**VTOL survey drone: product brief**

**Who and why**
- Surveyors and farm advisers map fields with no runway or clear landing strip.
- They need a small electric aeroplane that takes off and lands upright and cruises on its wing.

**Goals**
- Carry a 200 g mapping camera, up to 60 × 42 × 36 mm, looking straight down. It needs 9 V and a trigger line.
- Fly in balance with any payload from nothing to 200 g.
- Survey for 40 minutes at about 17 m/s, plus two minutes of hover.
- Full thrust at least 1.3 times the hover thrust until the battery is nearly empty.
- Give the pilot a live forward view, from level to 25° down.
- Show a light at each wing tip.

**Limits**
- Take-off mass: 3 kg with payload.
- Span 1.5 m, length 1.1 m. Packed for a car, no piece longer than 0.9 m.
- Wings and tail come off with simple hand tools. The battery changes without any.
- Battery suits the users' four-cell lithium-ion chargers, 14.4 V nominal.

**Loads and environment**
- 3 g in turns and gusts. 10 g on everything carried in a hard landing.
- Dry weather, −15 to 40 °C. Stored in a parked car at up to 60 °C.

**Volume and cost**
- 25 a year.
- Parts and outside work under €2,500 each. Tooling for the whole airframe under €3,000.

**Shop and suppliers**
- A small drone builder with a lathe, a mill, an electronics bench, a laser cutter, wire tools and several kinds of 3D printer. Local firms offer moulding, casting, composite lay-up, sheet work, thermoforming and circuit boards.

The designer's answer:

**What the brief fixes**

My first mass estimate is 2.2 kg. The tally with leads and a 200 g payload comes to 2.73 kg, so I size for that: 26.8 N of weight. The hard cases are hover on a nearly empty pack, a 3 g turn, a 10 g landing, and nylon on carbon in the cold.

**1. Three rotors, two of them tilting**
- Four lift rotors and a pusher need five sets of motor, propeller and controller at 58 g, or 290 g. Three sets and two tilt servos weigh about 202 g.
- A tail-sitter with two of the same rotors would load each with 13.4 N. Full thrust is 15.3 N, a reserve of only 1.14.
- So two front rotors tilt and a fixed rear one stops in cruise. One servo for both front rotors would save 14 g, but opposite tilt is what gives yaw in hover, so each has its own.

**2. Sharing the weight between rotors**
- The front pair stand at x = 184 mm from the nose, the rear one at 717. The centre of gravity lies near 337, so the front pair carry 380/533 = 71%: 9.5 N each, and the rear rotor 7.8 N.
- A front rotor needs an estimated 0.118 N·m in hover. The 2,100 rpm/V motor gives 0.13 lasting and 0.19 at its peak. That is 91% of the lasting torque, so hover is for take-off and landing.
- The 178 mm propeller's rim clears the wing's leading edge by about 12 mm in plan (101 − 89), which sets how far the booms reach forward. At 15° aft 3 mm are left, with the rim about 25 mm above the edge.

**3. A wing that comes apart**
- Area is about 0.25 m². At 17 m/s the lift coefficient is 26.8 / (0.5 × 1.225 × 17² × 0.25) = 0.6, which suits the cambered 10.5% section.
- Span is 1,340 mm. A 10 × 8 mm carbon tube, 800 mm long, runs through the fuselage. At 3 g, half the lift is 40 N at about 0.3 m: 12 N·m over 58 mm³ gives 207 MPa if this tube takes it all, well below the 600 MPa or so that carbon tube bears in bending. An 8 × 6 tube backs it.
- Two 4 mm dowels 108 mm apart, in 4.07 mm reamed holes, set each wing's incidence to 0.07/108 = 0.04°. Snap-in locks only stop the wing sliding off.
- Nylon shrinks along the spar by about 0.11 mm/m·K × 0.8 m × 35 K = 3.1 mm at −15 °C. The spar has 2.5 mm free at each end, so the wings still close.

**4. Turning the front rotors**
- Each motor sits on a cradle between a servo arm and a flanged ball bearing. It turns from 15° aft to 90° forward.
- The thrust line passes through the pivot. The servo holds about 50 g at 36 mm, 0.02 N·m, against 0.25 rated and 0.5 peak. The propeller's gyroscopic and air moments come on top, and have to be worked out before release.
- The motor's leads run in a loop inside the boom, which pays out 22 mm. A silicone cord draws it back.

**5. Tail and control surfaces**
- A V-tail needs two surfaces where a conventional tail needs three, and holds them clear of the grass.
- Its 16 × 14 mm carbon tube also carries the rear rotor. Full thrust puts 15.3 N × 75 mm over 166 mm³ = 7 MPa at the collet. The bore is sized by the leads.
- Hinge moment at 17 m/s, with a coefficient of 0.4: an aileron takes 177 Pa × 0.0105 m² × 0.045 m × 0.4 = 0.03 N·m against 0.25 rated. A ruddervator takes 0.02 against 0.12. The ruddervators use 9 mm servos because the fin is about 13 mm thick.
- The pilot's 9 g camera loads its 0.12 N·m servo by far less than that.

**6. Balance with and without payload**
- The payload well is about 76 mm ahead of the centre of gravity. The 600 g battery sits on a sled with five positions 7 mm apart, one for each 50 g. At full payload, 200 g × 76 mm is answered by 600 g × 28 mm, within 1 mm of balance.
- In a 10 g landing the battery pushes with 59 N. One 4 mm peg takes this at 4.7 MPa in shear, of some 20 that printed PETG bears between layers, and the straps help.

**7. Shells without tooling**
- Moulds for the shells would break the €3,000 tooling limit. Laid-up composite also needs moulds, and hours of hand work for 25 aircraft.
- Foamed PLA would be lighter, but softens near the 60 °C of a parked car.
- Shells, booms and cradles are therefore sintered PA12. The skins of fuselage, wing and tail are 0.8 to 1 mm thick over thin ribs, and the hatches 1.2 mm. Every hollow needs a way out for powder, so ribs have windows and the carbon tubes sit in short collars.
- Flat inner pieces, the root ribs at the wing seams and the horns are printed in PETG, which is cheaper. Light covers are translucent resin.
- The speed controllers need heat sinks: 1 mm aluminium 5052, laser-cut. The camera's pivots are turned brass, and the pushrods stainless wire.
- Where two pegs align printed pieces, one enters a round hole and the other a slot, because their spacing varies from print to print.

**8. Power and leads**
- The pack is eight 21700 cells, 14.4 V and 9 Ah, rated 120 A with an 80 A slow fuse. Hover takes about 49 A, cruise about 8 A.
- An XT90 plug under the front hatch is the isolator. A power board feeds three 45 A controllers and the fused 9 V and flight-controller supplies.
- Wing leads meet in a connector that floats 0.6 mm, so it bears no flight load. Tail leads run inside the tube, and the rear motor unplugs under the rear hatch.

**Bought parts**
- Motors, propellers, speed controllers, servos, carbon tubes, battery, receivers, flight controller, pilot's camera, video transmitter and antennas, tip lights, port glass, straps, connectors, hinges, clevises, bearings and screws.

**Making**
- Sinter the shells; drill and ream the bearing seats.
- Print the PETG parts; ream all root ribs in one jig.
- Order the tail tube drilled, slotted and notched in one jig, with its edges sealed.
- Solder the battery socket to the power board on the bench.

**Assembly**
1. Fit the tube support, avionics plate, wing sockets and root ribs in the centre fuselage; glue on the front section, the tail cone and its collet, and start the collar nut.
2. Pass the battery socket forward and screw down socket and board.
3. Build the tail on its tube, slide it through nut and collet, and fit the cross screw.
4. Equip the nose and screw it on.
5. Fit the booms, glue up the wings, push the spars through, and lock the wings on.
6. Set the sled, strap in payload and battery, and fit the propellers while the battery is unplugged, so that no motor can start under a hand. With the motors disarmed at the radio, plug it in and close the hatches last.

**Service**
- Hatches open by a sprung slider. A key pushed up through a hole under the wing lifts each lock. The aileron and tail servos lie under screwed lids.

**Check against the brief**
- Payload size, 9 V and trigger: met. The well is 63 × 43 mm, and the camera slides in under the battery's socket, where over 40 mm are open for its 36. A socket beside the well brings 9 V and the trigger.
- View straight down: through a 26 mm glass port. Whether it clips a wide lens is to be tested.
- Balance from 0 to 200 g: met by calculation, within 1 mm.
- 40 minutes: to be tested. With 15% kept back and two minutes of hover, (7.65 − 1.63) Ah / 8 A = 45 minutes.
- Survey speed: to be tested.
- Thrust reserve 1.3: to be tested. An estimated 14.1 N on a nearly empty pack gives 1.48 at the front rotors.
- Pilot's view: met, 5° up to 30° down. Tip lights: met.
- Mass 3 kg: to be tested by weighing; the tally is 2.73 kg.
- Span and length: met, 1,340 and about 992 mm. Longest packed piece: met, the 800 mm spar.
- Hand tools for wings and tail, none for the battery: met, with a key for the wing locks and a hex key for the tail's screw.
- 14.4 V four-cell pack: met.
- 3 g and 10 g: to be tested. Only the spar and the battery's peg are worked out here. The outer wing, the booms and the tail tube at its lead slot must follow.
- −15 °C: met for the spar's room; the bonded spars' glue and the cold battery's output are to be tested. 40 °C in flight and 60 °C storage: to be tested.
- 25 a year: met, with no moulds.
- Cost: not costed. Sintering, PETG inner parts and bought tubes serve it, but parts have to be priced against €2,500 and jigs against €3,000.

**Weak spots**
- Hover runs the front motors close to their lasting torque. More reserve needs larger motors and propellers, which must be fitted if the windings overheat in a hover test at 40 °C.
- Losing any rotor in hover loses the aircraft. The flight controller must then stop the other rotors at once (still to be tried: that a gust doesn't set this off) and hold every hover inside a set circle, with people kept out of it and of a margin round it. The margin is missed so far: it has to be worked out from hover height and drift.
- With the front rotors forward, the propellers reach 6 mm below the belly, so a sliding landing can break them and throw the pieces. The flight controller must therefore stop the front rotors and tilt them upright before the belly touches, which has to be tested.
- Motors and servos are unsealed, which the dry-weather limit allows.

To the buyer: the model that follows doesn't have the margin round the hover circle, nor the settings named next. The drone can't be released until that margin is set and the flight controller's settings for a lost rotor, the hover circle and a belly landing are loaded and tried.

design.py (build123d, millimetres) builds the pieces and their assembly, and ends with product, the parts list, where each made piece names the folder of its shop programs. Its other words: bodies: what moves as one, the first standing still; joins: how the copies of a body hold; joints: a tree, each at 0 in the pose drawn; holds_by: the pair that keeps a setting, or hand, or load; stops: copies that meet at the end of a range; loops: pins that close a linkage; springs: their two ends; cables: drawn only; order: each copy with the way it comes from, and how far; show: about six seconds of the product at work; comes_out: pulls right out; yearly: how many are made in a year; spec: the ratings, loads, sizes and flows of such a product; drives: what moves each axis; tools: tool points with their payload; balances: it walks, flies, swims or balances. Part 1 of 4:

FILE: design.py
"""Tilt-rotor VTOL survey drone: 1340 span, three rotors, V-tail. Printed shells on carbon tubes."""
import functools
import math
from bisect import bisect
from itertools import accumulate

from build123d import *


# x runs aft from the nose tip, the left wing points to -y, the belly lies on z = 0.
SKIN = 0.8
HULL_SKIN = 1  # the nose and the battery bay, where the drone is gripped and lands
BRACED_SKIN = 0.9  # the centre fuselage and the tail pod, which frames and tubes stiffen
TIP_SKIN = 0.95  # the tips touch the ground
WEB = 0.8
RIB = 1.2
GLUE = 0.1  # bond line
BOND, COLLAR = 0.2, 10  # epoxy round a carbon tube, and the length of each of its seats
PLAY = 0.3  # between printed pieces that slide
SEAM = 0.4  # round hatches, covers and locks
LEAD_IN = 0.5
LEAD_SLOT = 8  # for a motor's three leads side by side
PLUG_WAY = (9, 4)  # passes a servo's 8 x 2.7 plug
ESCAPE = 4.8  # holes by which the powder leaves
PILOT = 1.7  # for the 2.2 screws
EDGE = 0.5  # the chamfer on booms and cradles
UPRIGHT = (Align.CENTER, Align.CENTER, Align.MIN)
FAR = 1500  # beyond the whole airframe

# Nose and fuselage sections: x, top, belly, height and half width of the side edge, half width of the pod, half depth of the wing stub
NOSE_X, FRAME_X, CONE_X, TAIL_X = 81, 286, 510, 622
NOSE_ROWS = [
    (1, 48, 42, 45, 3, 90, 0), (3, 54, 35, 45, 9, 90, 0), (7, 61, 26, 45, 15, 90, 0), (13, 68, 16, 46, 21, 90, 0), (21, 75, 8, 47, 27, 90, 0),
    (31, 82.5, 5, 49, 33, 90, 0), (45, 91, 8.5, 53, 40, 90, 0), (60, 98, 13, 57, 45, 90, 0), (72, 102.5, 15.5, 60, 48, 90, 0), (NOSE_X, 105, 15, 61, 50, 90, 0),
    (90, 107.5, 13, 61, 52, 90, 0)]
BODY_ROWS = [
    (72, 102.5, 17, 61, 48, 90, 0), (NOSE_X, 105, 15, 61, 50, 90, 0), (100, 110, 11, 61, 54, 90, 0), (135, 116.5, 6, 61.5, 59, 90, 0),
    (170, 121, 3, 62.5, 62, 82, 0), (200, 123, 1.5, 64.5, 64.5, 69, 1), (225, 124, 0.7, 67.5, 70, 59, 3), (245, 124.5, 0.3, 71, 82, 55.5, 4.5),
    (262, 124.5, 0, 74.5, 107, 55, 5), (275, 124.5, 0, 76.7, 140, 55, 5.7), (282, 124.5, 0, 77.9, 156, 55, 7.2), (295, 124, 0, 79.5, 174, 55, 9.7),
    (315, 123.5, 0, 81.1, 184, 55, 12.1), (345, 121.5, 0, 82, 186, 54.5, 13.2), (380, 118.5, 0, 81.2, 186, 53, 12.1), (420, 113.5, 3, 78.6, 184, 50, 8.8),
    (460, 106.5, 9, 75.7, 174, 45, 5.2), (485, 102, 13.5, 73.8, 160, 41, 3), (503, 98, 17.5, 72.5, 140, 38, 1.9), (525, 93.5, 22.5, 70, 103, 34, 2.2),
    (555, 86.5, 30, 65.5, 62, 29, 3), (590, 78, 38.5, 61, 31, 24, 2), (TAIL_X, 71, 45, 58, 13, 22, 0), (626, 70.2, 45.8, 58, 12, 22, 0)]
SHOULDER, HAUNCH = 0.7, 0.35  # how softly the pod runs into the stub, above and below

# Nose
MOUTH = [(-5, 43.5), (35, 43.5), (41, 41), (45, 35), (46, 25), (20, -4), (-5, -4)]  # hood, cheek and lip round the camera
COVER_Z, COVER_X = 75.5, 67  # the vented cover lies above and ahead of these
COVER_SCREWS = [(x, side * y) for x, y in ((29.5, 12), (60, 37)) for side in (-1, 1)]
COVER_SEAT = 77
VENT_STARTS, VENT_END, VENT_PITCH, VENT_W = (35, 31, 30, 30, 31, 35), 59, 4.5, 2
GRILLE_W, GRILLE_T = 34, 2.6  # the cover is thicker round its vents
NOSE_SCREWS = [(side * y, z) for y, z in ((24, 92.5), (25, 28.5)) for side in (-1, 1)]
NOSE_FLANGE, CHANNEL = 2, 6.4
RING, RING_Z, RING_T, RING_W = (47.5, 42.5), 60, 5, 4  # half axes, centre, thickness, width
ANTENNA_AT, ANTENNA_LEAN = (COVER_X, 18, 96), 48
ANTENNA_D, ANTENNA_L, STALK_D, STALK_L = 11.5, 16, 4, 11.5
VTX_AT, VTX_SIZE, VTX_FLANGE, VTX_HOLES, SHELF_Z = (50, 0, 63), (33, 33, 9), 2, 25.5, 59.5
VTX_POSTS = [(VTX_AT[0] + i * VTX_HOLES / 2, j * VTX_HOLES / 2) for i in (-1, 1) for j in (-1, 1)]

# Camera: a 19 mm micro camera with M2 side screws, in a ball that tilts
EYE = Vector(49, 0, 32)
BALL_R, BALL_HALF, CAMERA_W, CAMERA_X, LENS_D, LENS_X = 19, 12.2, 19, (-10, 4), 14, -24
CRANK_R, CRANK_ANGLE = 23, 65
CHEEK_Y, CHEEK_T = 12.5, 2.5
BUSH_D, BUSH_L, BUSH_FLANGE, BUSH_HEAD, BUSH_BORE, BUSH_EDGE = 4, 3.3, 6, 0.8, 2.2, 0.3
GIMBAL_SERVO_AT = Vector(28, 0, 10)  # from the eye
GIMBAL_EARS, EAR_T = (7, 31, 5), 4.5  # from the eye

# Hatches: x and half width at the latch end and at the tongue end, corner radius
FRONT_HATCH, REAR_HATCH = (279.5, 47, 102.5, 35, 27), (317.5, 57, 473, 39, 24)
HATCH_T, LEDGE_T, LEDGE_W = 1.2, 1.6, 3
HATCH_TIP = 11.5  # degrees, about where the tongue meets the ledge
KNOB, KNOB_BACK, LATCH_TRAVEL = (7.5, 2.4, 10), 12, 10
BOLT, BOLT_TAIL, BOLT_RAMP, LATCH_DROP = (19.5, 7, 4.2), -8, 3.3, 3.6
SPRING_D, SPRING_WIRE, SPRING_COILS, SPRING_FREE, SPRING_L, SPRING_Z = 4, 0.4, 14, 26, 22, -2.4
HOUSING = (BOLT_TAIL - SPRING_L - 1.6, 8, 10.4, 6)  # from, to, wide, deep
HOUSING_GRIP = 4  # it is glued this deep between two cheeks of the hatch, which take the bolt's load in shear

# Inside the fuselage
DECK_Z, DECK_W, DECK_T, BEARER_T = 24, 56, 2.4, 2.4
TRAY_X, TRAY_FRAMES, STRAP_X, STRAP_W, STRAP_T = (103, 238), (108, 169, 236), (148, 190), 20, 1.2
RAIL_W, RAIL_H = 2.4, 5
# 4S2P of upright 21700 cells: 86.2 x 43.1 x 70.2 at most, and the protection board and fuse at one end, the cell joints, insulators and wrap
BATTERY, CELL_R = (96, 45, 76), 10.5
BATTERY_X = 156  # without a payload; in cruise the drone then balances 62 behind the seam's leading edge
TRIM_STEP, TRIM_STEPS, TRIM_PEGS, TRIM_PEG_D = 7, 4, (141, 197), 4  # the sled goes one hole aft for each 50 g of payload, which keeps that balance
TRIM_SLOT = 5  # the length of the sled's holes for the rear peg
SLED_SPINE, SLED_PAD, SLED_WALL, SLED_PLAY = 11, (10, 36), (2.4, 8), 0.5  # width; length and width of its ends; their thickness and height
# The payload's well takes a camera of up to 60 x 42 x 36 that looks down: middle of its floor, size, wall, and the bar that the strap goes round
WELL_AT, WELL, WELL_T, WELL_BAR = Vector(261.5, 0, 16), (43, 63, 26), 1.6, 4
PORT_D, PORT_MOUTH, GLASS_D, GLASS_T = 26, 40, 30, 1  # in the belly under it
PAYLOAD_SOCKET = (10, 7, 5)
XT90, XT90_GRIP, XT90_DEPTH = (22, 20.8, 10.2), 11, 10
XT90_FLANGE, XT90_HOLES, XT90_PILOT = (3, 41, 14), 32, 2.3  # the panel socket XT90E-M
INLET_AT, INLET_TILT = (262, 0, 94), 30  # its mouth, which looks up at the front hatch
BEAM_T, BEAM_Z, BEAM_FOOT, BEAM_HALF, BEAM_BOSS = 2, (-9, 5), 16, 85, (7.5, 9)  # the beam that it is screwed to
BEAM_STAY = (30, 65)  # how far the beam's foot runs aft at both sides, into the section's end wall, and from what half width on
PLATE_X, POST_H = (321, 446), 5
PLATE_WINDOWS = [(333, 0, 14, 36), (368, 0, 34, 36), (397, 0, 14, 18), (428, -3, 24, 14)]  # x, y, length, width
BOARD, BOARD_R, BOARD_X, BOARD_HOLES, BOARD_HOLE_D = (62, 56, 1.6), 3, 353, (54, 48), 2.7
# The board's terminals, from its middle: battery leads, right wing (the left one mirrors it), rear motor, flight controller, video, lights and payload
BATTERY_PADS, WING_OUTLET, REAR_OUTLET, CONTROLLER_OUTLET, VIDEO_OUTLET, SPARE_OUTLET = (-24, 0), (-7, 22), (14, -22), (26.5, 2), (6.5, 23), (16.5, 23)
XT90_PITCH, XT60_PITCH, XT60_HIGH, PAD_PITCH, PAD_HOLE = 10.9, 7.2, 10, 14, 4.4
CONTROLLER, CONTROLLER_X, CONTROLLER_HOLES = (44, 38, 1.6), 409, 30.5
BOARD_POSTS = [(BOARD_X + i * BOARD_HOLES[0] / 2, j * BOARD_HOLES[1] / 2) for i in (-1, 1) for j in (-1, 1)]
CONTROLLER_POSTS = [(CONTROLLER_X + i * CONTROLLER_HOLES / 2, j * CONTROLLER_HOLES / 2) for i in (-1, 1) for j in (-1, 1)]
GROMMET_LIP = 1.5
ESC = (30, 14, 6)
BOARD_INSERT = (2.5, 3.5)  # thread and outside
COOLER_AT, COOLER_SIZE, COOLER_R, COOLER_LUG = Vector(416, -DECK_W / 2, 47), (60, 38, 1), 3, (6, 7)  # the rear speed controller's upright plate
COOLER_HOLES, REAR_ESC_AT = [(-26, 15), (26, 15)], (-23, -5)  # from the plate's middle, aft and down
MT60_CIRCLE, MT60_LOBE, MT60_L, MT60_DEPTH = 3.7, 3.3, 14, 7  # the rear motor's connector: radius to its three contacts and round each, a half's length, the nose's
RECEIVER_AT, RECEIVER = (439, 16), (11, 18, 4)
SUPPORT_X, SUPPORT, SOCKET_L, LOCK_SCREW_X = 450, (44, 30, 2.4), 19, 437
GPS, GPS_AT = (22, 22, 8), (466, 0, 83)
FRONT_PEGS, REAR_PEGS, SUPPORT_PEGS = [(-62, 76), (62, 76), (0, 12)], [(-42, 69), (42, 69)], [(-17, 58), (17, 58)]
PEG_D, PEG_L = 3, 3
PEG_HOLE, PEG_SLOT, PEG_MOUTH = PEG_D + 0.2, PEG_D + 1.4, 0.3  # a peg's hole, its length where it is a slot, and the slot's lead-in at a seam

# Wing: Eppler 205, heights in per cent of the chord at 13 cosine stations
E205 = ((0, 2.07, 4.49, 6.57, 7.93, 8.14, 7.15, 5.51, 3.78, 2.23, 1.04, 0.25, 0), (0, -1.21, -2.06, -2.41, -2.39, -2.11, -1.73, -1.31, -0.93, -0.61, -0.33, -0.08, 0))
STATIONS = [(1 - math.cos(math.pi * k / 12)) / 2 for k in range(13)]
TRAILING = 0.8  # thickness of trailing edges
ROOT_Y, PANEL_Y, TIP_Y = 140, 322, 556
ROOT_EDGES, TIP_EDGES = ((275, 76.5), (503, 72.5)), ((300, 81.5), (454.5, 79.5))  # x and z of the leading and the trailing edge
# Upturned tip: y, leading edge x and z, trailing edge x and z, cant, share of the section's thickness
TIP_ROWS = [(TIP_Y, *TIP_EDGES[0], *TIP_EDGES[1], 0, 1), (578, 301.5, 81.7, 453, 79.6, 1, 1), (598, 306.5, 82.5, 454, 79.8, 5, 1), (618, 316.5, 85.5, 457, 81.5, 12, 1),
            (636, 328.5, 90.5, 459.5, 87, 22, 1), (651, 340, 95.5, 461.5, 96, 34, 0.95), (661, 350, 99.5, 463, 103.5, 44, 0.92), (668, 359, 103.5, 464, 108.5, 50, 0.85)]
LIGHT_AT, LIGHT_CANT, LIGHT_END = (381, 652, 99.5), 38, 405
LIGHT = (14, 5, 3)
PANEL_PEG_X, TIP_PEG_X = (292, 410), 396
# Carbon tubes: outside, bore, length, x, z
MAIN_SPAR, REAR_SPAR, OUTER_SPAR = (10, 8, 800, 345, 83), (8, 6, 600, 410, 81), (6, 4, 430, 316, 84)
OUTER_SPAR_Y = 160
SPAR_ROOM, SPAR_SEAT = 2.5, 20  # in the cold the nylon shrinks along the main and rear spar: their room at each end, and the length of their last collars
INNER_RIBS, OUTER_RIBS, NOSE_CELL_X = (160, 205, 250), (365, 404, 500), 308.5
ROOT_RIB_X, ROOT_RIB_T, ROOT_RIM, ROOT_WALL = (289, 456), 2.4, 1.5, 2.2
PLUG, PLUG_X, PLUG_Z = (19, 9, 12), 327, 82
FLOAT, SOCKET_LIP, SOCKET_LIP_T = 0.6, 2.2, 1.2  # the socket floats, so that it finds the plug before the incidence pins enter
INCIDENCE_PINS, DOWEL, DOWEL_HOLE, DOWEL_MOUTH = [(312.5, 79.5), (420.5, 78.5)], (4, 10), 4.07, 0.4  # x and z; ISO 2338, in holes that are reamed in one jig
PLUG_WINDOW = (PLUG[0] + 2 * FLOAT, PLUG[1] + 2 * FLOAT)
FRONT_LOCK, REAR_LOCK = (301, 20, 84.5, 77, 1.1), (436, 18, 80.8, 74.4, 0.8)  # x, length, the heights of its seat and its barbs, its fingers' thickness
LOCK_HALF, LOCK_T = 19, 1.4
FINGER_W, BARB, BARB_BACK = 6, 0.85, 55  # the back of a barb stands at this angle to the pull
PUSH_Y, PUSH_D = 8, 4  # the hole under each lock, outboard of the seam
STAPLE_L, LUG_W, LUG_T, LUG_DROP = 14.6, 3.5, 2.2, 4

# Booms and tilt heads
TILT = Vector(184, 306, 83)
BOOM_W, BOOM_H, BOOM_NOSE = 29, 16, 13
BOOM_END, BOOM_WALL, BOOM_HEAD = 360, 1.4, 26
BOOM_FLOOR = BOOM_WALL - BOOM_H / 2
BOOM_LID, BOOM_LID_X, BOOM_LID_R, BOOM_LID_HOLE = (82, BOOM_W - 2 * (BOOM_WALL + SEAM), 1), 71, 4, 2.5
BOOM_LEDGE, BOOM_ESC_AT, BOOM_PLUG_AT = (2.5, 2.5), (54, 2), (53, -8.4)  # the speed controller and the tilt servo's plug lie on the lid
BOOM_LID_SCREWS = [(i * 36.5, j * 9.3) for i in (-1, 1) for j in (-1, 1)]
LOOP_AT, LOOP_R, HOOK_X, HOOK_D = Vector(94, 1, 5.2), 9, 125, 3  # the motor leads' loop, and the hook for the elastic that draws it aft
GRIP_X, GRIP_W, GRIP_BAR, GRIP_ROUND = 11, 2.2, 3, (0.8, 1.4)  # the slot in the cradle that pinches them, the bar behind it, and the radii of its lips
GROOVE_X = -3.5  # where their groove in the boom's back begins, under the cradle
M2_NUT = (4, 1.6)  # across flats, and high
EAR_NUT_Z, EAR_CHANNEL = -10, 2.4  # behind the tilt servo's rear ear
CRADLE_L, CRADLE_T, CRADLE_GAP, CRADLE_TOP = 20, 4, 0.5, 21.5
BEARING_GRIP = 0.05
BEARING = (3, 8, 4, 9.5, 0.9)  # F693: bore, outside, width, flange and its thickness

# Rotors
MOTOR_D, MOTOR_H, PROP_SEAT, SHAFT_TOP = 28, 18, 20, 34.5
STATOR_D, STATOR_H, STATOR_Z, MOTOR_BASE, AIR_GAP = 23, 8, 5.5, 3, 0.3
NOTCH_X = 7.5  # the base is open from here to its aft rim, where the leads come out
MOTOR_PCD, MOTOR_SEAT, HEAD_ROOM = 16, 3, 6.2  # the 16 x 16 motor mount, four M3 on a 16 circle, the plate under their heads and the pockets for these
MOTOR_SCREWS = [(MOTOR_PCD / 2 * math.cos(math.radians(a)), MOTOR_PCD / 2 * math.sin(math.radians(a))) for a in (45, 135, 225, 315)]
PROP_D, PROP_PITCH, HUB_D, HUB_H = 178, 102, 10, 7  # 7 x 4 inch, on the M5 shaft
BLADE = [(3.5, 5.5, 3.6), (10, 7, 2.4), (20, 11, 1.7), (32, 13.5, 1.4), (48, 13, 1.2), (64, 11, 1), (78, 8, 0.8), (86, 5.5, 0.6), (PROP_D / 2, 2.5, 0.5)]  # radius, chord, thickness
PROP_ANGLES = (-27, -60, -60)  # left, right, rear
REAR_MOTOR = Vector(717, 0, 70)
CLAMP_D, CLAMP_DISC, CLAMP_HALF, CLAMP_DROP, CLAMP_SCREW_Z = 33, 4.5, 11.5, 16.5, -11.7
CLAMP_SEAT, CLAMP_BOSS, CLOCK_SEAT = 7.7, 12, 13  # from the slit to the washer, to the insert's face and to the clocking screw's head
WASHER, DRIVER_WAY, POCKET_Z = (7, 3.2, 0.5), 3.5, -1.5  # ISO 7089 M3; the holes for a 2 mm hex driver; the floor of the motor screws' pockets
TUBE_SLOT = (7, 9)  # for the motor's leads, under the notch in its base

# Micro servos, 23 long with screws 28 apart; the origin is on the output's axis, at the top of the case
SERVO_X, SERVO_DEPTH, DOME = (-6, 17), 23, 3
EARS_X, EARS_W, EARS_Z, EAR_HOLES = (-10.75, 21.75), 7, (-7.6, -6), (-8.5, 19.5)
SERVO_LEAD_Z, SERVO_STUB = -19.5, 1.5  # the lead leaves the case's long end
EXTENSION, EXTENSION_AT = (10.4, 4, 22), Vector(28.5, 0, -2)  # its plug in the socket of an extension lead, beside a flap's servo
SERVO_T, SLIM_T = 12, 9
SPLINE_D, SPLINE_H, HUB, ARM_Z, ARM_T, ARM_SEAT = 4.8, 3.5, 7, 4.9, 1.5, 4.5
ARM_R, TILT_ARM_R, TILT_ARM_HOLES = 13, 15, (5, 7, 9, 11, 13, 15)
BAY_X, BAY_Z, BAY_SCREWS, LID_T = (-14, 36), (-25, 11), [(18, 4), (-10.5, -13)], 1

# Control surfaces
HINGE_SHARE, HINGE_GAP, HINGE_BEVEL, END_GAP = 0.74, 1.2, 20, 1.2
AILERON_HORN_Y, AILERON_SERVO_UP = 447, 2.5
AILERON_LEAVES, RUDDER_LEAVES = (-104, -36, 30, 88), (32, 115, 198)  # along the hinge from the horn
LEAF, KNUCKLE_D, HINGE_PIN = (12, 16, 0.8), 2.4, 1  # pinned nylon hinges
AILERON_ESCAPES, RUDDER_ESCAPES, FIN_VENTS = (-70, -12, 9, 59), (10, 73, 156), (73, 156, 217)  # between the leaves
HORN_TAB, HORN_SEAT = (7, 15), 5
ROD_L, ROD_D, ROD_THREAD, PIN_D, PIN_HOLE = 58, 2, 10, 1.5, 1.55  # from pin to pin; M2 at both ends
CLEVIS_D, CLEVIS_FORK, CLEVIS_L, CLEVIS_GRIP = 4.2, 6.5, 15, 6  # from the pin: depth of the fork, length; and the thread that holds the rod
ROD_START = CLEVIS_L - CLEVIS_GRIP
LINK_R, LINK_STEP, LINK_LEG, KEEPER = 2, 3, 3, (4.5, 1.5)  # the camera's link

# Tail
TAIL_Z = 58
TUBE_D, TUBE_BORE, TUBE_X, TUBE_L = 16, 14, 425, 430
LOCK_SEAT, LOCK_FOOT, LOCK_HOLE = 13, 18, 3.1  # the tube screw's head above the tube's axis, its insert below
DIVIDER_X, DIVIDER_T = (-3, 20), 5.2  # from the tube's mouth
POD_KEY = (6, 3)  # the notch in the tube's end
NUT_X, NUT_R, NUT_RIBS = (626.7, 645), 13, 36
COLLET_X, COLLET_SPIGOT = (604, 625.5, 635, 642), 21  # start, and the ends of flange, thread and fingers
FINGER_TIP, FINGER_BACK, COLLET_TAPER = 1.1, 2.1, 3  # the nut can close the fingers by 0.4 before it meets the flange
THREAD_D, THREAD_PITCH, THREAD_DEPTH, THREAD_CREST = 22.4, 2.5, 1, 0.5  # printed with the pieces
POD_X, POD_END, POD_R, POD_NOSE, POD_TAIL = 762, 990, 14, 12, 28
SKID = [(878, 46), (893, 41), (905, 32), (917, 27.5), (936, 27.5), (946, 33), (953, 42), (961, 46)]
SKID_T = 4
DIHEDRAL = 35
FIN_FOIL = tuple(tuple(side * h for h in (0, 1.7, 3.2, 4.2, 4.7, 4.65, 4.2, 3.4, 2.5, 1.6, 0.75, 0.2, 0)) for side in (1, -1))
FIN_ROOT, FIN_END = 17, 252  # along the span from the pod's axis
FIN_LE, FIN_TE, FIN_HINGE = (810.5, 0.4), (955.5, 0.14), (913.5, 0.196)  # x at the pod's axis, and its growth along the span
FIN_CAP = [(FIN_END, 0, 1), (258, 1.5, 0.93), (264, 7, 0.72), (269, 20, 0.35)]  # span, set-back of the leading edge, share of the thickness
FIN_SKIN, FIN_CAP_ROOM = 0.85, (259.5, 2.5, 0.9)  # the wall, and where the hollow ends
RUDDER_SPAN, RUDDER_HORN = (20, 248), 26
FIN_SPAR, FIN_SPAR_AT, FIN_SPAR_SWEEP = (4, 2, 250), (893.5, 4, 0), 11
FIN_RIBS, FIN_PEG_X = (88, 140, 195), 832

# Leads: diameters over the insulation
AWG10, AWG16, BUNDLE, SERVO_LEAD, SIGNAL, COAX, ELASTIC = 5.2, 2.4, 3, 1.8, 1.4, 1.2, 1.5


def eased(rows, x):
    """The row at x, on curves that pass through the given rows and never overshoot them."""
    k = min(max(bisect([r[0] for r in rows], x) - 1, 0), len(rows) - 2)
    rate = lambda i, c: (rows[i + 1][c] - rows[i][c]) / (rows[i + 1][0] - rows[i][0])

    def slope(i, c):
        p, q = rate(max(i - 1, 0), c), rate(min(i, len(rows) - 2), c)
        return 2 * p * q / (p + q) if p * q > 0 else 0

    h = rows[k + 1][0] - rows[k][0]
    t = (x - rows[k][0]) / h
    return [(1 + 2 * t) * (1 - t) ** 2 * a + t * (1 - t) ** 2 * h * slope(k, c) + t * t * (3 - 2 * t) * b + t * t * (t - 1) * h * slope(k + 1, c)
            for c, (a, b) in enumerate(zip(rows[k], rows[k + 1]))]


def hull_z(row, y, side):
    """Height of a section's upper (1) or lower (-1) line at y: a round pod whose flank runs out into the wing stub."""
    _, top, belly, edge, half, pod, stub = row
    soft = lambda v: math.log1p(math.exp((1 - (v / pod) ** 2) / (SHOULDER if side > 0 else HAUNCH)))
    full = top - edge if side > 0 else edge - belly
    square = (full ** 2 - stub ** 2) * (soft(y) - soft(half)) / (soft(0) - soft(half)) + stub ** 2 * (1 - (y / half) ** 6)
    return edge + side * math.sqrt(max(square, 0))


def back_z(x, y=0):
    """Height of the fuselage's back."""
    return hull_z(eased(BODY_ROWS, x), y, 1)


def hull_section(rows, x, wall, count):
    """The outline at x, or that of the room behind a wall, which stops where the stub gets too thin to be hollow."""
    here, next_row = eased(rows, x), eased(rows, x + 0.01)

    def skin(row, turn, side):
        u, pod = math.cos(turn), row[4] / math.hypot(1, row[4] / 90)
        y = pod * u + (row[4] - pod) * u ** 5
        return Vector(row[0], y, hull_z(row, y, side))

    def point(turn, side):
        p = skin(here, turn, side)
        if not wall:
            return p
        out = (skin(next_row, turn, side) - p).cross(skin(here, turn + 1e-4, side) - p).normalized() * -side
        return p - Vector(0, out.Y, out.Z) * (wall / (out.Y ** 2 + out.Z ** 2))

    start = next(k / 400 for k in range(1, 600) if point(k / 400, 1).Z - point(k / 400, -1).Z > wall) if wall else 0
    lines = [[point(start + (math.pi - 2 * start) * k / count, side) for k in range(count + 1)] for side in (1, -1)]
    steps = list(range(count + 1))
    if wall:
        return Wire([*(Edge.make_spline(p, parameters=steps) for p in lines), *(Edge.make_line(lines[0][k], lines[1][k]) for k in (0, -1))])
    return Wire([Edge.make_spline(p, [(0, 0, p[1].Z - p[0].Z), (0, 0, p[0].Z - p[1].Z)], parameters=steps, scale=False) for p in lines])


def hull(rows, start, end, sections, count, wall):
    """A loft through sections that lie closer where the width changes fast."""
    fine = [eased(rows, start + (end - start) * k / 600) for k in range(601)]
    run = [0, *accumulate(math.hypot(b[0] - a[0], 0.8 * (b[4] - a[4])) for a, b in zip(fine, fine[1:]))]
    along = [(s, row[0]) for s, row in zip(run, fine)]
    return Solid.make_loft([hull_section(rows, eased(along, run[-1] * k / sections)[1], wall, count) for k in range(sections + 1)])


def foil(shape, nose, tail, up, share=1.0, wall=0.0, solid_tail=2):
    """A wing section between its leading and trailing edge, or the room in it behind a wall."""
    nose, chord, up = Vector(nose), Vector(tail) - Vector(nose), Vector(up)
    lines = [[nose + chord * s + up * (chord.length * share * h / 100 + side * s * TRAILING / 2) for s, h in zip(STATIONS, heights)] for side, heights in zip((1, -1), shape)]
    points, run = lines[0][::-1] + lines[1][1:], [math.sin(math.pi * k / 24) for k in range(-12, 13)]
    if wall:
        inward = [(b - a).cross(up.cross(chord)).normalized() for a, b in zip(points, points[2:])]
        kept = range(solid_tail, 25 - solid_tail)
        points, run = [points[k] + inward[k - 1] * wall * {11: 1.15, 12: 2, 13: 1.15}.get(k, 1.03) for k in kept], [run[k] for k in kept]
    return Wire([Edge.make_spline(points, parameters=run), Edge.make_line(points[-1], points[0])])


def wing_edges(y):
    """Leading and trailing edge of the right wing at y."""
    f = (y - ROOT_Y) / (TIP_Y - ROOT_Y)
    return [Vector(a[0] + (b[0] - a[0]) * f, y, a[1] + (b[1] - a[1]) * f) for a, b in zip(ROOT_EDGES, TIP_EDGES)]


def wing_z(x, y, side=0):
    """Height of the wing's upper face (1), lower face (-1) or mean line (0)."""
    nose, tail = wing_edges(y)
    s = (x - nose.X) / (tail.X - nose.X)
    _, upper, lower = eased([(k, u, l) for k, (u, l) in enumerate(zip(*E205))], math.acos(1 - 2 * s) * 12 / math.pi)
    return nose.Z + (tail.Z - nose.Z) * s + (tail.X - nose.X) * (upper * (1 + side) + lower * (1 - side)) / 200 + side * s * TRAILING / 2


@functools.cache
def body_form(wall=0.0):
    return hull(BODY_ROWS, BODY_ROWS[0][0] + wall, BODY_ROWS[-1][0] - wall, 42, 30, wall)


@functools.cache
def nose_form(wall=0.0):
    return hull(NOSE_ROWS, NOSE_ROWS[0][0] + 4 * wall, NOSE_ROWS[-1][0] - wall, 18, 12, wall)


def wing_form(start, end, wall=0.0):
    return Solid.make_loft([foil(E205, *wing_edges(y), (0, 0, 1), wall=wall) for y in (start, end)], ruled=True)


@functools.cache
def tip_form(wall=0.0):
    start, end = (TIP_Y + RIB, TIP_ROWS[5][0] - 3) if wall else (TIP_Y, TIP_ROWS[-1][0])
    rows = [eased(TIP_ROWS, start + (end - start) * math.sin(k / 14) / math.sin(1)) for k in range(15)]
    return Solid.make_loft([foil(E205, (x0, y, z0), (x1, y, z1), slant(90 + cant, "x"), share, wall, 3) for y, x0, z0, x1, z1, cant, share in rows])


def fin_section(span, back=0.0, share=1.0, wall=0.0, grow=0.0):
    """The fin lies flat, its span along y from the pod's axis."""
    return foil(FIN_FOIL, (FIN_LE[0] + FIN_LE[1] * span + back - grow, span, 0), (FIN_TE[0] + FIN_TE[1] * span + grow, span, 0), (0, 0, 1), share, wall, 3)


def fin_form(start, end, wall=0.0):
    return Solid.make_loft([fin_section(span, wall=wall) for span in (start, end)], ruled=True)


def fin_half(x, span):
    """Half the fin's thickness."""
    nose, tail = (x0 + growth * span for x0, growth in (FIN_LE, FIN_TE))
    s = (x - nose) / (tail - nose)
    return (tail - nose) * eased(list(enumerate(FIN_FOIL[0])), math.acos(1 - 2 * s) * 12 / math.pi)[1] / 100 + s * TRAILING / 2


def slant(angle, about):
    """A unit vector at an angle: from y toward z about "x", from x toward z about "y"."""
    c, s = math.cos(math.radians(angle)), math.sin(math.radians(angle))
    return Vector(0, c, s) if about == "x" else Vector(c, 0, s)


def block(x=(-FAR, FAR), y=(-FAR, FAR), z=(-FAR, FAR)):
    """The room between limits along the three axes."""
    return Solid.make_box(*(abs(b - a) for a, b in (x, y, z)), Plane((min(x), min(y), min(z))))


def about(middle, size):
    return middle - size / 2, middle + size / 2


def grown(limits, by=0.2):
    return limits[0] - by, limits[1] + by


def rod(start, end, d):
    start, end = Vector(start), Vector(end)
    return Solid.make_cylinder(d / 2, (end - start).length, Plane(start, z_dir=end - start))


def bore(start, end, d):
    """A hole from its mouth at start, with a lead-in."""
    start, end = Vector(start), Vector(end)
    return rod(start, end, d).fuse(Solid.make_cone(d / 2 + LEAD_IN, d / 2, LEAD_IN, Plane(start, z_dir=end - start)))


def peg(start, way, d=PEG_D, length=PEG_L):
    """A locating peg with a lead-in; its root is sunk in the wall that carries it."""
    start, way = Vector(start), Vector(way)
    tip = start + way * (length - LEAD_IN)
    return rod(start - way * LEAD_IN, tip, d).fuse(Solid.make_cone(d / 2, d / 2 - LEAD_IN, LEAD_IN, Plane(tip, z_dir=way)))


def peg_slot(start, way, depth, along):
    """Locates a peg across its width only."""
    face = Plane(Vector(start), x_dir=along, z_dir=way)
    with BuildPart() as part:
        with BuildSketch(face):
            SlotOverall(PEG_SLOT + 2 * PEG_MOUTH, PEG_HOLE + 2 * PEG_MOUTH)
        extrude(amount=PEG_MOUTH, taper=45)
        with BuildSketch(face):
            SlotOverall(PEG_SLOT, PEG_HOLE)
        extrude(amount=depth)
    return part.part


def place(origin, z=(0, 0, 1), x=None):
    return Plane(Vector(origin), x_dir=x, z_dir=z).location


def left(right):
    """The place on the left side that answers to one on the right."""
    flip, plane = lambda v: Vector(v.X, -v.Y, v.Z), Plane(right)
    return place(flip(plane.origin), flip(plane.z_dir), flip(plane.x_dir))


def mirrored(right):
    with BuildPart() as part:
        mirror(right, Plane.XZ)
    return part.part


def hinge_frame(origin, along):
    """x aft, y outward along the hinge, z up; the origin lies at the horn."""
    aft = along.cross(Vector(0, 0, 1)).normalized()
    return place(origin, aft.cross(along), aft)


def aileron_hinge(y):
    nose, tail = wing_edges(y)
    x = nose.X + HINGE_SHARE * (tail.X - nose.X)
    return Vector(x, y, wing_z(x, y))


def servo_place(up, side):
    """In a hinge's frame: the servo lies on its side, outboard of its arm, a pushrod's length ahead of the horn. Its long end points to where the section is thickest: ahead (-1) or aft (1)."""
    return place((-math.sqrt(ROD_L ** 2 - up ** 2), ARM_Z, up), (0, -1, 0), (side, 0, 0))


FIN = Pos(0, 0, TAIL_Z) * Rot(DIHEDRAL, 0, 0)  # the right fin's place
AILERON = hinge_frame(aileron_hinge(AILERON_HORN_Y), aileron_hinge(TIP_Y) - aileron_hinge(PANEL_Y))
RUDDER = hinge_frame((FIN_HINGE[0] + FIN_HINGE[1] * RUDDER_HORN, RUDDER_HORN, 0), Vector(FIN_HINGE[1], 1, 0))  # in the flat fin
FIN_SPAR_PLACE = Pos(*FIN_SPAR_AT) * Rot(0, 0, -FIN_SPAR_SWEEP) * Rot(-90, 0, 0)  # in the flat fin
TIP_PEG = Vector(TIP_PEG_X, TIP_Y, wing_z(TIP_PEG_X, TIP_Y))
PANEL_PEGS = [Vector(x, PANEL_Y, wing_z(x, PANEL_Y)) for x in PANEL_PEG_X]
FIN_PEG, FIN_SPAR_WAY = Vector(FIN_PEG_X, FIN_ROOT, 0), Vector(math.sin(math.radians(FIN_SPAR_SWEEP)), math.cos(math.radians(FIN_SPAR_SWEEP)), 0)  # in the flat fin
COOLER = place(COOLER_AT, (0, 1, 0), (1, 0, 0))  # on the plate's inner face
COOLER_SCREWS = [COOLER * Pos(x, y, 0) for x, y in COOLER_HOLES]
INLET = Pos(*INLET_AT) * Rot(0, INLET_TILT, 0)  # x runs into the socket
LIGHT_PLACE = place(LIGHT_AT, slant(LIGHT_CANT, "x"), (1, 0, 0))
ANTENNA_PLACE = place(ANTENNA_AT, slant(90 - ANTENNA_LEAN, "x"), (1, 0, 0))
TILT_SERVO = place((0, 13, 0), (0, 1, 0), (1, 0, 0))
TILT_ARM = TILT_SERVO * Rot(0, 0, -90)
GIMBAL_SERVO = place(GIMBAL_SERVO_AT + Vector(0, -ARM_Z, 0), (0, 1, 0), (0, 0, 1))  # from the eye
CRANK_PIN = slant(CRANK_ANGLE, "y") * CRANK_R
GIMBAL_ARM_PIN = GIMBAL_SERVO_AT + slant(CRANK_ANGLE, "y") * ARM_R
LINK_L = (GIMBAL_ARM_PIN - CRANK_PIN).length


# ---------------------------------------------------------------- nose

def mouth(grow=0.0):
    """The cut under the hood that frees the camera."""
    with BuildPart() as part:
        with BuildSketch(Plane.XZ) as outline:
            Polygon(*MOUTH[::-1], align=None)
            fillet([v for v in outline.vertices() if 0 < v.Y and v.X > 30], 8)
            if grow:
                offset(amount=grow)
        extrude(amount=RING[0] + 20, both=True)
    return part.part


def screw_channel(y, z, grow=0.0):
    """How a nose screw is reached: the upper ones along a groove, the lower ones through a tunnel from the mouth."""
    out = math.degrees(math.atan2(z - RING_Z, y))
    with BuildPart() as part:
        with BuildSketch(Plane.YZ.offset(NOSE_X - NOSE_FLANGE + grow)):
            with Locations(Pos(y, z) * Rot(0, 0, out)):
                if z > RING_Z:
                    SlotCenterPoint((10, 0), (20, 0), CHANNEL + 2 * grow)
                else:
                    Circle(CHANNEL / 2 + grow)
        extrude(amount=-NOSE_X + 20)
    return part.part


def ring_opening(plane, depth):
    """The opening in the nose ring and in the flanges beside it, with a lug at each screw."""
    with BuildPart() as part:
        with BuildSketch(plane):
            with Locations((0, RING_Z)):
                Ellipse(RING[0] - RING_W, RING[1] - RING_W)
            with Locations(*NOSE_SCREWS):
                Circle(4.6, mode=Mode.SUBTRACT)
        extrude(amount=depth)
    return part.part


@functools.cache
def nose_shell():
    """Nose and cover as one, before they are parted."""
    gimbal_bosses = [EYE + Vector(GIMBAL_EARS[0], side * GIMBAL_EARS[1], GIMBAL_EARS[2]) for side in (-1, 1)]
    antennas = [ANTENNA_PLACE, left(ANTENNA_PLACE)]
    with BuildPart() as deck:  # the rim that the cover lies on
        add(block((0, COVER_X), z=(COVER_Z - 1.6, COVER_Z)))
        with BuildSketch(Plane.XY.offset(COVER_Z)):
            Polygon((31, -18), (52, -32), (COVER_X + 1, -32), (COVER_X + 1, 32), (52, 32), (31, 18), align=None)
        extrude(amount=-5, mode=Mode.SUBTRACT)
    with BuildPart() as shelf:  # carries the transmitter and lets its cooling air through
        add(block((0, COVER_X), z=(SHELF_Z, SHELF_Z + RIB)))
        with Locations(Pos(VTX_AT[0], 0, SHELF_Z)):
            Cylinder(10, 10, mode=Mode.SUBTRACT)
            with Locations((8, -28), (8, 28), (-30, 0)):
                Cylinder(7, 10, mode=Mode.SUBTRACT)
        add([rod((x, y, SHELF_Z - 1.5), (x, y, VTX_AT[2]), 5.4) for x, y in VTX_POSTS])
    with BuildPart() as room:
        add(nose_form(HULL_SKIN))
        add(block((0, NOSE_X - NOSE_FLANGE)), mode=Mode.INTERSECT)
        add(mouth(RIB), mode=Mode.SUBTRACT)
        add([deck.part, shelf.part], mode=Mode.SUBTRACT)
        add(block((0, COVER_X - 1), about(0, GRILLE_W), (COVER_Z - 1, 110)) - Pos(0, 0, -GRILLE_T) * nose_form(), mode=Mode.SUBTRACT)
        add([rod((x, y, COVER_Z - 6.5), (x, y, 110), 7.4) for x, y in COVER_SCREWS], mode=Mode.SUBTRACT)
        add([screw_channel(y, z, SKIN) for y, z in NOSE_SCREWS], mode=Mode.SUBTRACT)
        add([at * rod((0, 0, -6), (0, 0, 6), STALK_D + 3) for at in antennas], mode=Mode.SUBTRACT)
        add([rod(p, p - Vector(14, 0, 0), 6) for p in gimbal_bosses], mode=Mode.SUBTRACT)
    with BuildPart() as part:
        add(nose_form())
        add(block((0, NOSE_X)), mode=Mode.INTERSECT)
        add(mouth(), mode=Mode.SUBTRACT)
        add(room.part, mode=Mode.SUBTRACT)
        add(ring_opening(Plane.YZ.offset(NOSE_X - NOSE_FLANGE - 1), 5), mode=Mode.SUBTRACT)
        add(Pos(EYE) * Rot(0, 90, 0) * Solid.make_sphere(BALL_R + 0.8, angle2=0), mode=Mode.SUBTRACT)
        add([screw_channel(y, z) for y, z in NOSE_SCREWS], mode=Mode.SUBTRACT)
        add([rod((NOSE_X - 4, y, z), (NOSE_X + 1, y, z), 3.4) for y, z in NOSE_SCREWS], mode=Mode.SUBTRACT)
        add([at * rod((0, 0, -7), (0, 0, 7), STALK_D + GLUE) for at in antennas], mode=Mode.SUBTRACT)
        add([rod((x, y, COVER_Z - 6), (x, y, COVER_SEAT + 1), PILOT) for x, y in COVER_SCREWS], mode=Mode.SUBTRACT)
        add([rod((x, y, VTX_AT[2]), (x, y, SHELF_Z - 2), PILOT) for x, y in VTX_POSTS], mode=Mode.SUBTRACT)
        add([rod(p, p - Vector(6, 0, 0), PILOT) for p in gimbal_bosses], mode=Mode.SUBTRACT)
    return part.part


def make_nose():
    with BuildPart() as part:
        add(nose_shell())
        add(block((0, COVER_X), z=(COVER_Z, FAR)), mode=Mode.SUBTRACT)
    return part.part


def make_nose_cover():
    with BuildPart() as part:
        add(nose_shell())
        add(block((0, COVER_X - SEAM), z=(COVER_Z, FAR)), mode=Mode.INTERSECT)
        with BuildSketch(Plane.XY.offset(COVER_SEAT)):
            for k, start in enumerate(VENT_STARTS):
                with Locations(((start + VENT_END) / 2, VENT_PITCH * (k - (len(VENT_STARTS) - 1) / 2))):
                    SlotOverall(VENT_END - start, VENT_W)
            with Locations(*COVER_SCREWS):
                Circle(2.8)
        extrude(amount=40, mode=Mode.SUBTRACT)
        add([rod((x, y, COVER_Z - 1), (x, y, COVER_SEAT + 1), 2.5) for x, y in COVER_SCREWS], mode=Mode.SUBTRACT)
    return part.part


def make_nose_ring():
    """Glued into the fuselage."""
    with BuildPart() as part:
        with BuildSketch(Plane.YZ):
            with Locations((0, RING_Z)):
                Ellipse(*RING)
        extrude(amount=RING_T)
        chamfer(part.edges().sort_by(Axis.X)[-1], LEAD_IN)
        add(ring_opening(Plane.YZ, RING_T), mode=Mode.SUBTRACT)
        add([rod((0, y, z), (RING_T, y, z), 4) for y, z in NOSE_SCREWS], mode=Mode.SUBTRACT)
    return part.part


def make_camera_ball():
    with BuildPart() as part:
        with Locations(Rot(90, 0, 0)):
            Sphere(BALL_R)
        add(block(y=(-BALL_HALF, BALL_HALF)), mode=Mode.INTERSECT)
        with BuildSketch(Plane.XZ):  # crank
            SlotCenterPoint(tuple(CRANK_PIN * 0.8)[::2], tuple(CRANK_PIN)[::2], 5)
            with Locations(tuple(CRANK_PIN)[::2]):
                Circle((PIN_D + PLAY) / 2, mode=Mode.SUBTRACT)
        extrude(amount=ARM_T / 2, both=True)
        add(block((CAMERA_X[0], BALL_R), about(0, CAMERA_W + 0.2), about(0, CAMERA_W + PLAY)), mode=Mode.SUBTRACT)
        add(rod((0, 0, 0), (LENS_X, 0, 0), LENS_D + PLAY), mode=Mode.SUBTRACT)
        add(rod((0, -BALL_R, 0), (0, BALL_R, 0), BUSH_BORE), mode=Mode.SUBTRACT)
    return part.part


def make_gimbal_frame():
    """Two cheeks for the ball's pivots."""
    servo_x, servo_z = GIMBAL_SERVO_AT.X, GIMBAL_SERVO_AT.Z
    ear_x, ear_y, ear_z = GIMBAL_EARS
    cheek = [(0, -4.5), (21, -6), (27, -6), (27, -1), (14, 8), (ear_x, 8), (0, 4.5)]
    with BuildPart() as part:
        for side in (-1, 1):
            with BuildSketch(Plane.XZ.offset(-side * (CHEEK_Y + CHEEK_T / 2))):
                Polygon(*cheek, align=None)
                Circle(4.5)
                if side < 0:
                    with Locations((servo_x, servo_z + sum(EARS_X) / 2)):
                        RectangleRounded(SLIM_T + 6, EARS_X[1] - EARS_X[0] + 2, 2)
                    Polygon((14, 0), (servo_x, 0), (servo_x, 20), (21, 20), (14, 8), align=None)
            extrude(amount=CHEEK_T / 2, both=True)
            add(block((ear_x, ear_x + EAR_T), (side * CHEEK_Y, side * (ear_y + 3.5)), about(ear_z, 7)))
            add(rod((ear_x, side * ear_y, ear_z), (ear_x + EAR_T, side * ear_y, ear_z), 2.5), mode=Mode.SUBTRACT)
        add(block((21, 27), (-CHEEK_Y, CHEEK_Y), (-6, -2.5)))
        add([GIMBAL_SERVO * rod((x, 0, EARS_Z[0]), (x, 0, EARS_Z[0] - 5.5), 5) for x in EAR_HOLES])
        add(GIMBAL_SERVO * block(grown(SERVO_X), (-SLIM_T / 2 - 0.2, SLIM_T), (-SERVO_DEPTH, EARS_Z[0])), mode=Mode.SUBTRACT)
        add([GIMBAL_SERVO * rod((x, 0, EARS_Z[0]), (x, 0, EARS_Z[0] - 6), PILOT) for x in EAR_HOLES], mode=Mode.SUBTRACT)
        add(rod((0, -BALL_R, 0), (0, BALL_R, 0), BUSH_D + PLAY), mode=Mode.SUBTRACT)
    return part.part


def make_pivot_bush():
    """Clamped to the ball by a camera screw."""
    with BuildPart() as part:
        with BuildSketch(Plane.XZ):
            Polygon((BUSH_BORE / 2, 0), (BUSH_D / 2 - BUSH_EDGE, 0), (BUSH_D / 2, BUSH_EDGE), (BUSH_D / 2, BUSH_L), (BUSH_FLANGE / 2, BUSH_L),
                    (BUSH_FLANGE / 2, BUSH_L + BUSH_HEAD), (BUSH_BORE / 2, BUSH_L + BUSH_HEAD), align=None)
        revolve(axis=Axis.Z)
    return part.part

# ---------------------------------------------------------------- fuselage

def hatch_plan(hatch, grow=0.0):
    """A hatch's outline as an upright prism through the fuselage's back."""
    x0, half0, x1, half1, radius = hatch
    corners = [(x0, half0), (x1, half1), (x1, -half1), (x0, -half0)]
    with BuildPart() as part:
        with BuildSketch(Plane.XY.offset(86)) as plan:
            Polygon(*(corners if x1 < x0 else corners[::-1]), align=None)
            fillet(plan.vertices(), radius)
            if grow:
                offset(amount=grow)
        extrude(amount=50)
    return part.part


def under_back(depth):
    return Pos(0, 0, -depth) * body_form()


def latch_place(hatch):
    """x points the way the bolt shoots; z = 0 is the face that it slides on."""
    way = math.copysign(1, hatch[0] - hatch[2])
    x = hatch[0] - way * KNOB_BACK
    return place((x, 0, round(back_z(x) - LATCH_DROP, 1)), x=(way, 0, 0))


def hatch_seat(hatch):
    """The ledge and the bolt's keeper, and the cuts that open the hatchway.."""
    ledge = hatch_plan(hatch, LEDGE_W) - under_back(HATCH_T + GLUE + LEDGE_T)
    keeper = latch_place(hatch) * block((KNOB_BACK - LEDGE_W - 2, KNOB_BACK + LEDGE_W + 1), about(0, 12), (0.15, 10))
    return [ledge, keeper], [hatch_plan(hatch, SEAM) - under_back(HATCH_T + GLUE), hatch_plan(hatch, -LEDGE_W)]


def frame(x, thick, half, floor=None):
    """A ring frame."""
    _, top, belly, *_ = eased(BODY_ROWS, x)
    with BuildPart() as part:
        with BuildSketch(Plane.YZ.offset(x)):
            Rectangle(FAR, FAR)
            with Locations((0, (top + belly) / 2)):
                Ellipse(half, (top - belly) / 2 - 6, mode=Mode.SUBTRACT)
            if floor:
                Rectangle(2 * half, 2 * floor)
                with Locations((-15, floor - 9), (15, floor - 9)):
                    Circle(4, mode=Mode.SUBTRACT)
        extrude(amount=thick)
    return part.part


def deck_bearer(x):
    """The flat on a frame that a deck is glued to.."""
    return block(about(x, 8), about(0, DECK_W + 2), (DECK_Z - BEARER_T, DECK_Z))


def root_rib_outline(grow=0.0):
    xs = [ROOT_RIB_X[0] - grow + (ROOT_RIB_X[1] - ROOT_RIB_X[0] + 2 * grow) * (k / 10) ** 1.4 for k in range(11)]
    lines = [[(x, wing_z(x, ROOT_Y, side) - side * (ROOT_RIM - grow)) for x in xs] for side in (1, -1)]
    with BuildSketch() as outline:
        with BuildLine():
            for line in lines:
                Spline(*line)
            for k in (0, -1):
                Line(lines[0][k], lines[1][k])
        make_face()
    return outline.sketch


def root_openings(y0, y1):
    """The connector's window and the lightening holes in a root rib and in the wall behind it.."""
    with BuildPart() as part:
        with BuildSketch(Plane.XZ.offset(-y0)):
            with Locations((PLUG_X, PLUG_Z)):
                Rectangle(*PLUG_WINDOW)
            for x, d in ((362, 13), (379, 11), (394, 9)):
                with Locations((x, wing_z(x, ROOT_Y))):
                    Circle(d / 2)
        extrude(amount=y0 - y1)
    return part.part


def root_cuts(way):
    """The seats for a root rib, the incidence pins and both locks at the right wing's seam: in the fuselage (-1) or the wing (1)."""
    with BuildPart() as seat:
        with BuildSketch(Plane.XZ.offset(-ROOT_Y)):
            add(root_rib_outline(GLUE))
        extrude(amount=ROOT_RIB_T, both=True)
    cuts = [seat.part, root_openings(ROOT_Y, ROOT_Y + way * (ROOT_RIB_T + 3))]
    if way < 0:  # the socket's lips float in this pocket, shut in by the rib
        cuts.append(block(about(PLUG_X, PLUG_WINDOW[0]), (ROOT_Y - ROOT_RIB_T - SOCKET_LIP_T - 0.2, ROOT_Y), about(PLUG_Z, PLUG_WINDOW[1] + 2 * SOCKET_LIP)))
    for x, z in INCIDENCE_PINS:  # the pins are bonded in the wing, where they stop on the floor of their holes, and pass free through the fuselage's wall
        depth, gap = (DOWEL[1] / 2, GLUE) if way > 0 else (DOWEL[1] / 2 + 1, PLAY)
        cuts.append(rod((x, ROOT_Y, z), (x, ROOT_Y + way * depth, z), DOWEL[0] + 2 * gap))
    for x, length, rest, hook, _ in (FRONT_LOCK, REAR_LOCK):
        cuts += [block(about(x, length + 2 * SEAM), about(ROOT_Y, 2 * (LOCK_HALF + SEAM)), (rest, 120)),
                 block(about(x, STAPLE_L + 2 * PLAY), about(ROOT_Y, 2 * (ROOT_RIB_T + 3)), (hook - 2.4, 120))]
    return cuts


def fuselage_section(x0, x1, skin, inside, cuts):
    """The skin between two stations, with what stands inside it and what is cut through it."""
    wall = ROOT_Y - ROOT_RIB_T - ROOT_WALL
    with BuildPart() as room:
        add(body_form(skin))
        add(block((x0 + RIB, x1 - RIB), (-wall, wall)), mode=Mode.INTERSECT)
        for feature in inside:
            add(feature, mode=Mode.SUBTRACT)
    with BuildPart() as part:
        add(body_form())
        add(block((x0, x1), (-ROOT_Y, ROOT_Y)), mode=Mode.INTERSECT)
        add(room.part, mode=Mode.SUBTRACT)
        for cut in cuts:
            add(cut, mode=Mode.SUBTRACT)
    return part.part


def passage(x, half):
    """The opening through the end walls where two sections meet.."""
    return block(about(x, 2 * RIB + 1), about(0, 2 * half + 2), (0, 130)) - frame(x, 2 * RIB, half).fuse(frame(x, -2 * RIB, half)) - block(z=(0, DECK_Z))


def payload_well():
    """The well behind the battery and the funnel under it, and the cuts for its port. Its front wall is low: the payload slides in under the battery's socket.."""
    with BuildPart() as well:
        add(block(about(0, WELL[0] + 2 * WELL_T), about(0, WELL[1] + 2 * WELL_T), (-WELL_T, WELL[2])))
        add(block(about(0, WELL[0]), about(0, WELL[1]), (0, FAR)), mode=Mode.SUBTRACT)
        add(block((-FAR, 0), about(0, WELL[1]), (DECK_Z + DECK_T + RAIL_H - WELL_AT.Z, FAR)), mode=Mode.SUBTRACT)
        add(block(about(0, STRAP_W + 2), z=(WELL[2] - WELL_BAR - 3, WELL[2] - WELL_BAR)), mode=Mode.SUBTRACT)
        with GridLocations(28, 36, 2, 2):
            Hole(4, WELL_T)
        add(Solid.make_cone(PORT_MOUTH / 2 + WELL_T, GLASS_D / 2 + WELL_T, WELL_AT.Z, Plane((0, 0, -WELL_AT.Z))))
    with BuildPart() as port:
        with BuildSketch(Plane.XZ):
            Polygon((0, -WELL_AT.Z - 1), (PORT_MOUTH / 2, -WELL_AT.Z - 1), (PORT_D / 2, -2 * GLASS_T), (PORT_D / 2, -GLASS_T), (GLASS_D / 2 + 0.2, -GLASS_T),
                    (GLASS_D / 2 + 0.2, 1), (0, 1), align=None)
        revolve(axis=Axis.Z)
    return Pos(WELL_AT) * well.part, Pos(WELL_AT) * port.part


def inlet_beam():
    """Carries the battery's socket."""
    face, (boss_d, boss_l), screws = XT90_FLANGE[0], BEAM_BOSS, about(0, XT90_HOLES)
    foot = [(0, BEAM_HALF), (BEAM_STAY[0], BEAM_HALF), BEAM_STAY, (BEAM_FOOT, screws[1])]
    with BuildPart() as beam:
        add(block((face, face + BEAM_T), (-BEAM_HALF, BEAM_HALF), BEAM_Z))
        with BuildSketch(Plane.XY.offset(BEAM_Z[0])):
            Polygon(*((face + x, -y) for x, y in foot), *((face + x, y) for x, y in foot[::-1]), align=None)
        extrude(amount=BEAM_T)
        add([block((face, face + boss_l), about(y, boss_d), (BEAM_Z[0], boss_d / 2)) for y in screws])
        add([rod((face, y, 0), (face + boss_l, y, 0), XT90_PILOT) for y in screws], mode=Mode.SUBTRACT)
        add(block(y=about(0, XT90[1] + 2 * PLAY), z=(-XT90[2] / 2 - PLAY, FAR)), mode=Mode.SUBTRACT)
    return INLET * beam.part


def make_front_fuselage():
    (seat, hatchway), (well, port), beam = hatch_seat(FRONT_HATCH), payload_well(), inlet_beam()
    frames = [frame(x, WEB, eased(BODY_ROWS, x)[4] - 6 if x < 200 else 53, DECK_Z) for x in TRAY_FRAMES]
    bearers = [deck_bearer(x) & block((0, TRAY_X[1] + 1)) for x in TRAY_FRAMES]
    with BuildPart() as keel:  # takes the battery's weight and its push in a hard landing
        add(block(TRAY_FRAMES[::2], about(0, BEARER_T), (0, DECK_Z)))
        add([block(about(x, STRAP_W + 4), z=(DECK_Z - 3, FAR)) for x in STRAP_X], mode=Mode.SUBTRACT)
        add([rod((x, -BEARER_T, 13), (x, BEARER_T, 13), 11) for x in (159, 179, 195, 211, 226)], mode=Mode.SUBTRACT)
    with BuildPart() as ring_seat:
        with BuildSketch(Plane.YZ.offset(NOSE_X)):
            with Locations((0, RING_Z)):
                Ellipse(RING[0] + GLUE, RING[1] + GLUE)
        extrude(amount=RING_T)
    with BuildPart() as part:
        add(fuselage_section(NOSE_X, FRAME_X, HULL_SKIN, [block((0, NOSE_X + RING_T + WEB)), *seat, *frames, keel.part, beam, bearers, well],
                             [hatchway[0], hatchway[1] - beam, ring_seat.part, ring_opening(Plane.YZ.offset(NOSE_X), RING_T + 2), passage(FRAME_X, 52), port]))
        add([peg((x, 0, DECK_Z), (0, 0, 1), length=DECK_T - 0.2) for x in TRAY_FRAMES[:2]])
        # The level slots at the sides set height and roll, the upright one at the keel centres the section
        add([peg_slot((FRAME_X, y, z), (-1, 0, 0), RIB, (0, 1, 0) if y else (0, 0, 1)) for y, z in FRONT_PEGS], mode=Mode.SUBTRACT)
    return part.part


def make_centre_fuselage():
    seat, hatchway = hatch_seat(REAR_HATCH)
    spars = (MAIN_SPAR, REAR_SPAR)
    frames = [frame(x - WEB / 2, WEB, half, DECK_Z) for (*_, x, z), half in zip(spars, (52, 48))]
    sleeves = [rod((x, side * 52, z), (x, side * ROOT_Y, z), d + PLAY + 2 * WEB) for d, _, _, x, z in spars for side in (-1, 1)]
    with BuildPart() as bulkhead:  # carries the tube support and the satellite receiver
        add(block((SUPPORT_X, SUPPORT_X + RIB), z=(0, GPS_AT[2])))
        add(block((SUPPORT_X, GPS_AT[0] + GPS[0] / 2 + 2), about(0, GPS[1] + 4), (GPS_AT[2] - RIB, GPS_AT[2])))
        add(block((SUPPORT_X, GPS_AT[0]), about(0, RIB), (TAIL_Z + 13, GPS_AT[2])))
        add([rod((SUPPORT_X, y, z), (SUPPORT_X + RIB, y, z), d) for y, z, d in ((0, TAIL_Z, TUBE_D + 2), (0, 27, 22), (-36, 63, 18), (36, 63, 18))], mode=Mode.SUBTRACT)
    pads = [block(about(PLUG_X, PLUG_WINDOW[0] + 4), (side * (ROOT_Y - ROOT_RIB_T - 3), side * ROOT_Y)) for side in (-1, 1)]  # take the push on the wing sockets
    roots = root_cuts(-1)
    with BuildPart() as part:
        add(fuselage_section(FRAME_X, CONE_X, BRACED_SKIN, [*seat, *frames, sleeves, pads, bulkhead.part, [deck_bearer(x) for *_, x, z in spars]],
                             [*hatchway, passage(FRAME_X, 52), passage(CONE_X, 30), *([cut, cut.mirror(Plane.XZ)] for cut in roots),
                              [rod((x, -FAR, z), (x, FAR, z), d + PLAY) for d, _, _, x, z in spars],
                              [block(about(x, 3), (-12, 12), (0, DECK_Z)) for x in (482, 489, 496)]]))  # cooling air leaves here
        add([peg((x, 0, DECK_Z), (0, 0, 1), length=DECK_T - 0.2) for *_, x, z in spars])
        add([peg((x, y, z), (way, 0, 0)) for x, way, pegs in ((FRAME_X, -1, FRONT_PEGS), (CONE_X, 1, REAR_PEGS), (SUPPORT_X, -1, SUPPORT_PEGS)) for y, z in pegs])
    return part.part


def make_tail_cone():
    hole, slot = (Vector(CONE_X, y, z) for y, z in REAR_PEGS)
    with BuildPart() as part:
        add(fuselage_section(CONE_X, TAIL_X, SKIN, [block((COLLET_X[0], FAR)), frame(560, WEB, 20)], [passage(CONE_X, 30)]))
        add(bore((TAIL_X, 0, TAIL_Z), (COLLET_X[0] - 1, 0, TAIL_Z), COLLET_SPIGOT + 2 * GLUE), mode=Mode.SUBTRACT)
        # The left peg locates the cone; the right one, in a level slot, sets only its roll
        add([rod(hole, hole + Vector(RIB, 0, 0), PEG_HOLE), peg_slot(slot, (1, 0, 0), RIB, slot - hole)], mode=Mode.SUBTRACT)
    return part.part


def hatch_lid(hatch):
    latch, end, way = latch_place(hatch), hatch[2], math.copysign(1, hatch[0] - hatch[2])
    stem, under = end + way * (LEDGE_W + 0.8), lambda x: back_z(x, 7) - HATCH_T - LEDGE_T - 0.5
    tongue = [(stem, back_z(stem, 7) - 0.6), (stem, under(stem)), (end + way, under(end + way)), (end + way, under(end + way) - 1.4),
              (stem + 2.5 * way, under(stem + 2.5 * way) - 1.4), (stem + 2.5 * way, back_z(stem + 2.5 * way, 7) - 0.6)]
    pad = latch * block((HOUSING[0] - RIB, HOUSING[1]), about(0, HOUSING[2] + 2 * RIB), (-HOUSING_GRIP, 10)) & under_back(0.6)
    with BuildPart() as part:
        add(body_form())
        add(hatch_plan(hatch), mode=Mode.INTERSECT)
        add(under_back(HATCH_T), mode=Mode.SUBTRACT)
        add(pad)
        with BuildSketch(Plane.XZ):  # hooks under the ledge
            Polygon(*(tongue if way > 0 else tongue[::-1]), align=None)
        extrude(amount=7, both=True)
        add(latch * block((HOUSING[0] - GLUE, HOUSING[1] + 1), about(0, HOUSING[2] + 2 * GLUE), (-HOUSING[3], 0)), mode=Mode.SUBTRACT)
        add(latch * block((-KNOB[0] / 2 - LATCH_TRAVEL, KNOB[0] / 2), about(0, KNOB[1] + 0.5), (-2, 10)), mode=Mode.SUBTRACT)
    return part.part


def make_front_hatch():
    return hatch_lid(FRONT_HATCH)


def make_rear_hatch():
    return hatch_lid(REAR_HATCH)


def make_latch_slider():
    tip, low, high = BOLT_TAIL + BOLT[0], -0.15 - BOLT[2], -0.15
    with BuildPart() as part:
        with BuildSketch(Plane.XZ):  # the slope under the tip lets the hatch be pushed shut
            Polygon((BOLT_TAIL, low), (tip - BOLT_RAMP, low), (tip, high - 0.6), (tip, high), (BOLT_TAIL, high), align=None)
        extrude(amount=BOLT[1] / 2, both=True)
        with Locations((0, 0, high)):
            Box(*KNOB, align=(Align.CENTER, Align.CENTER, Align.MIN))
        chamfer(part.edges().group_by(Axis.Z)[-1], LEAD_IN)
    return part.part
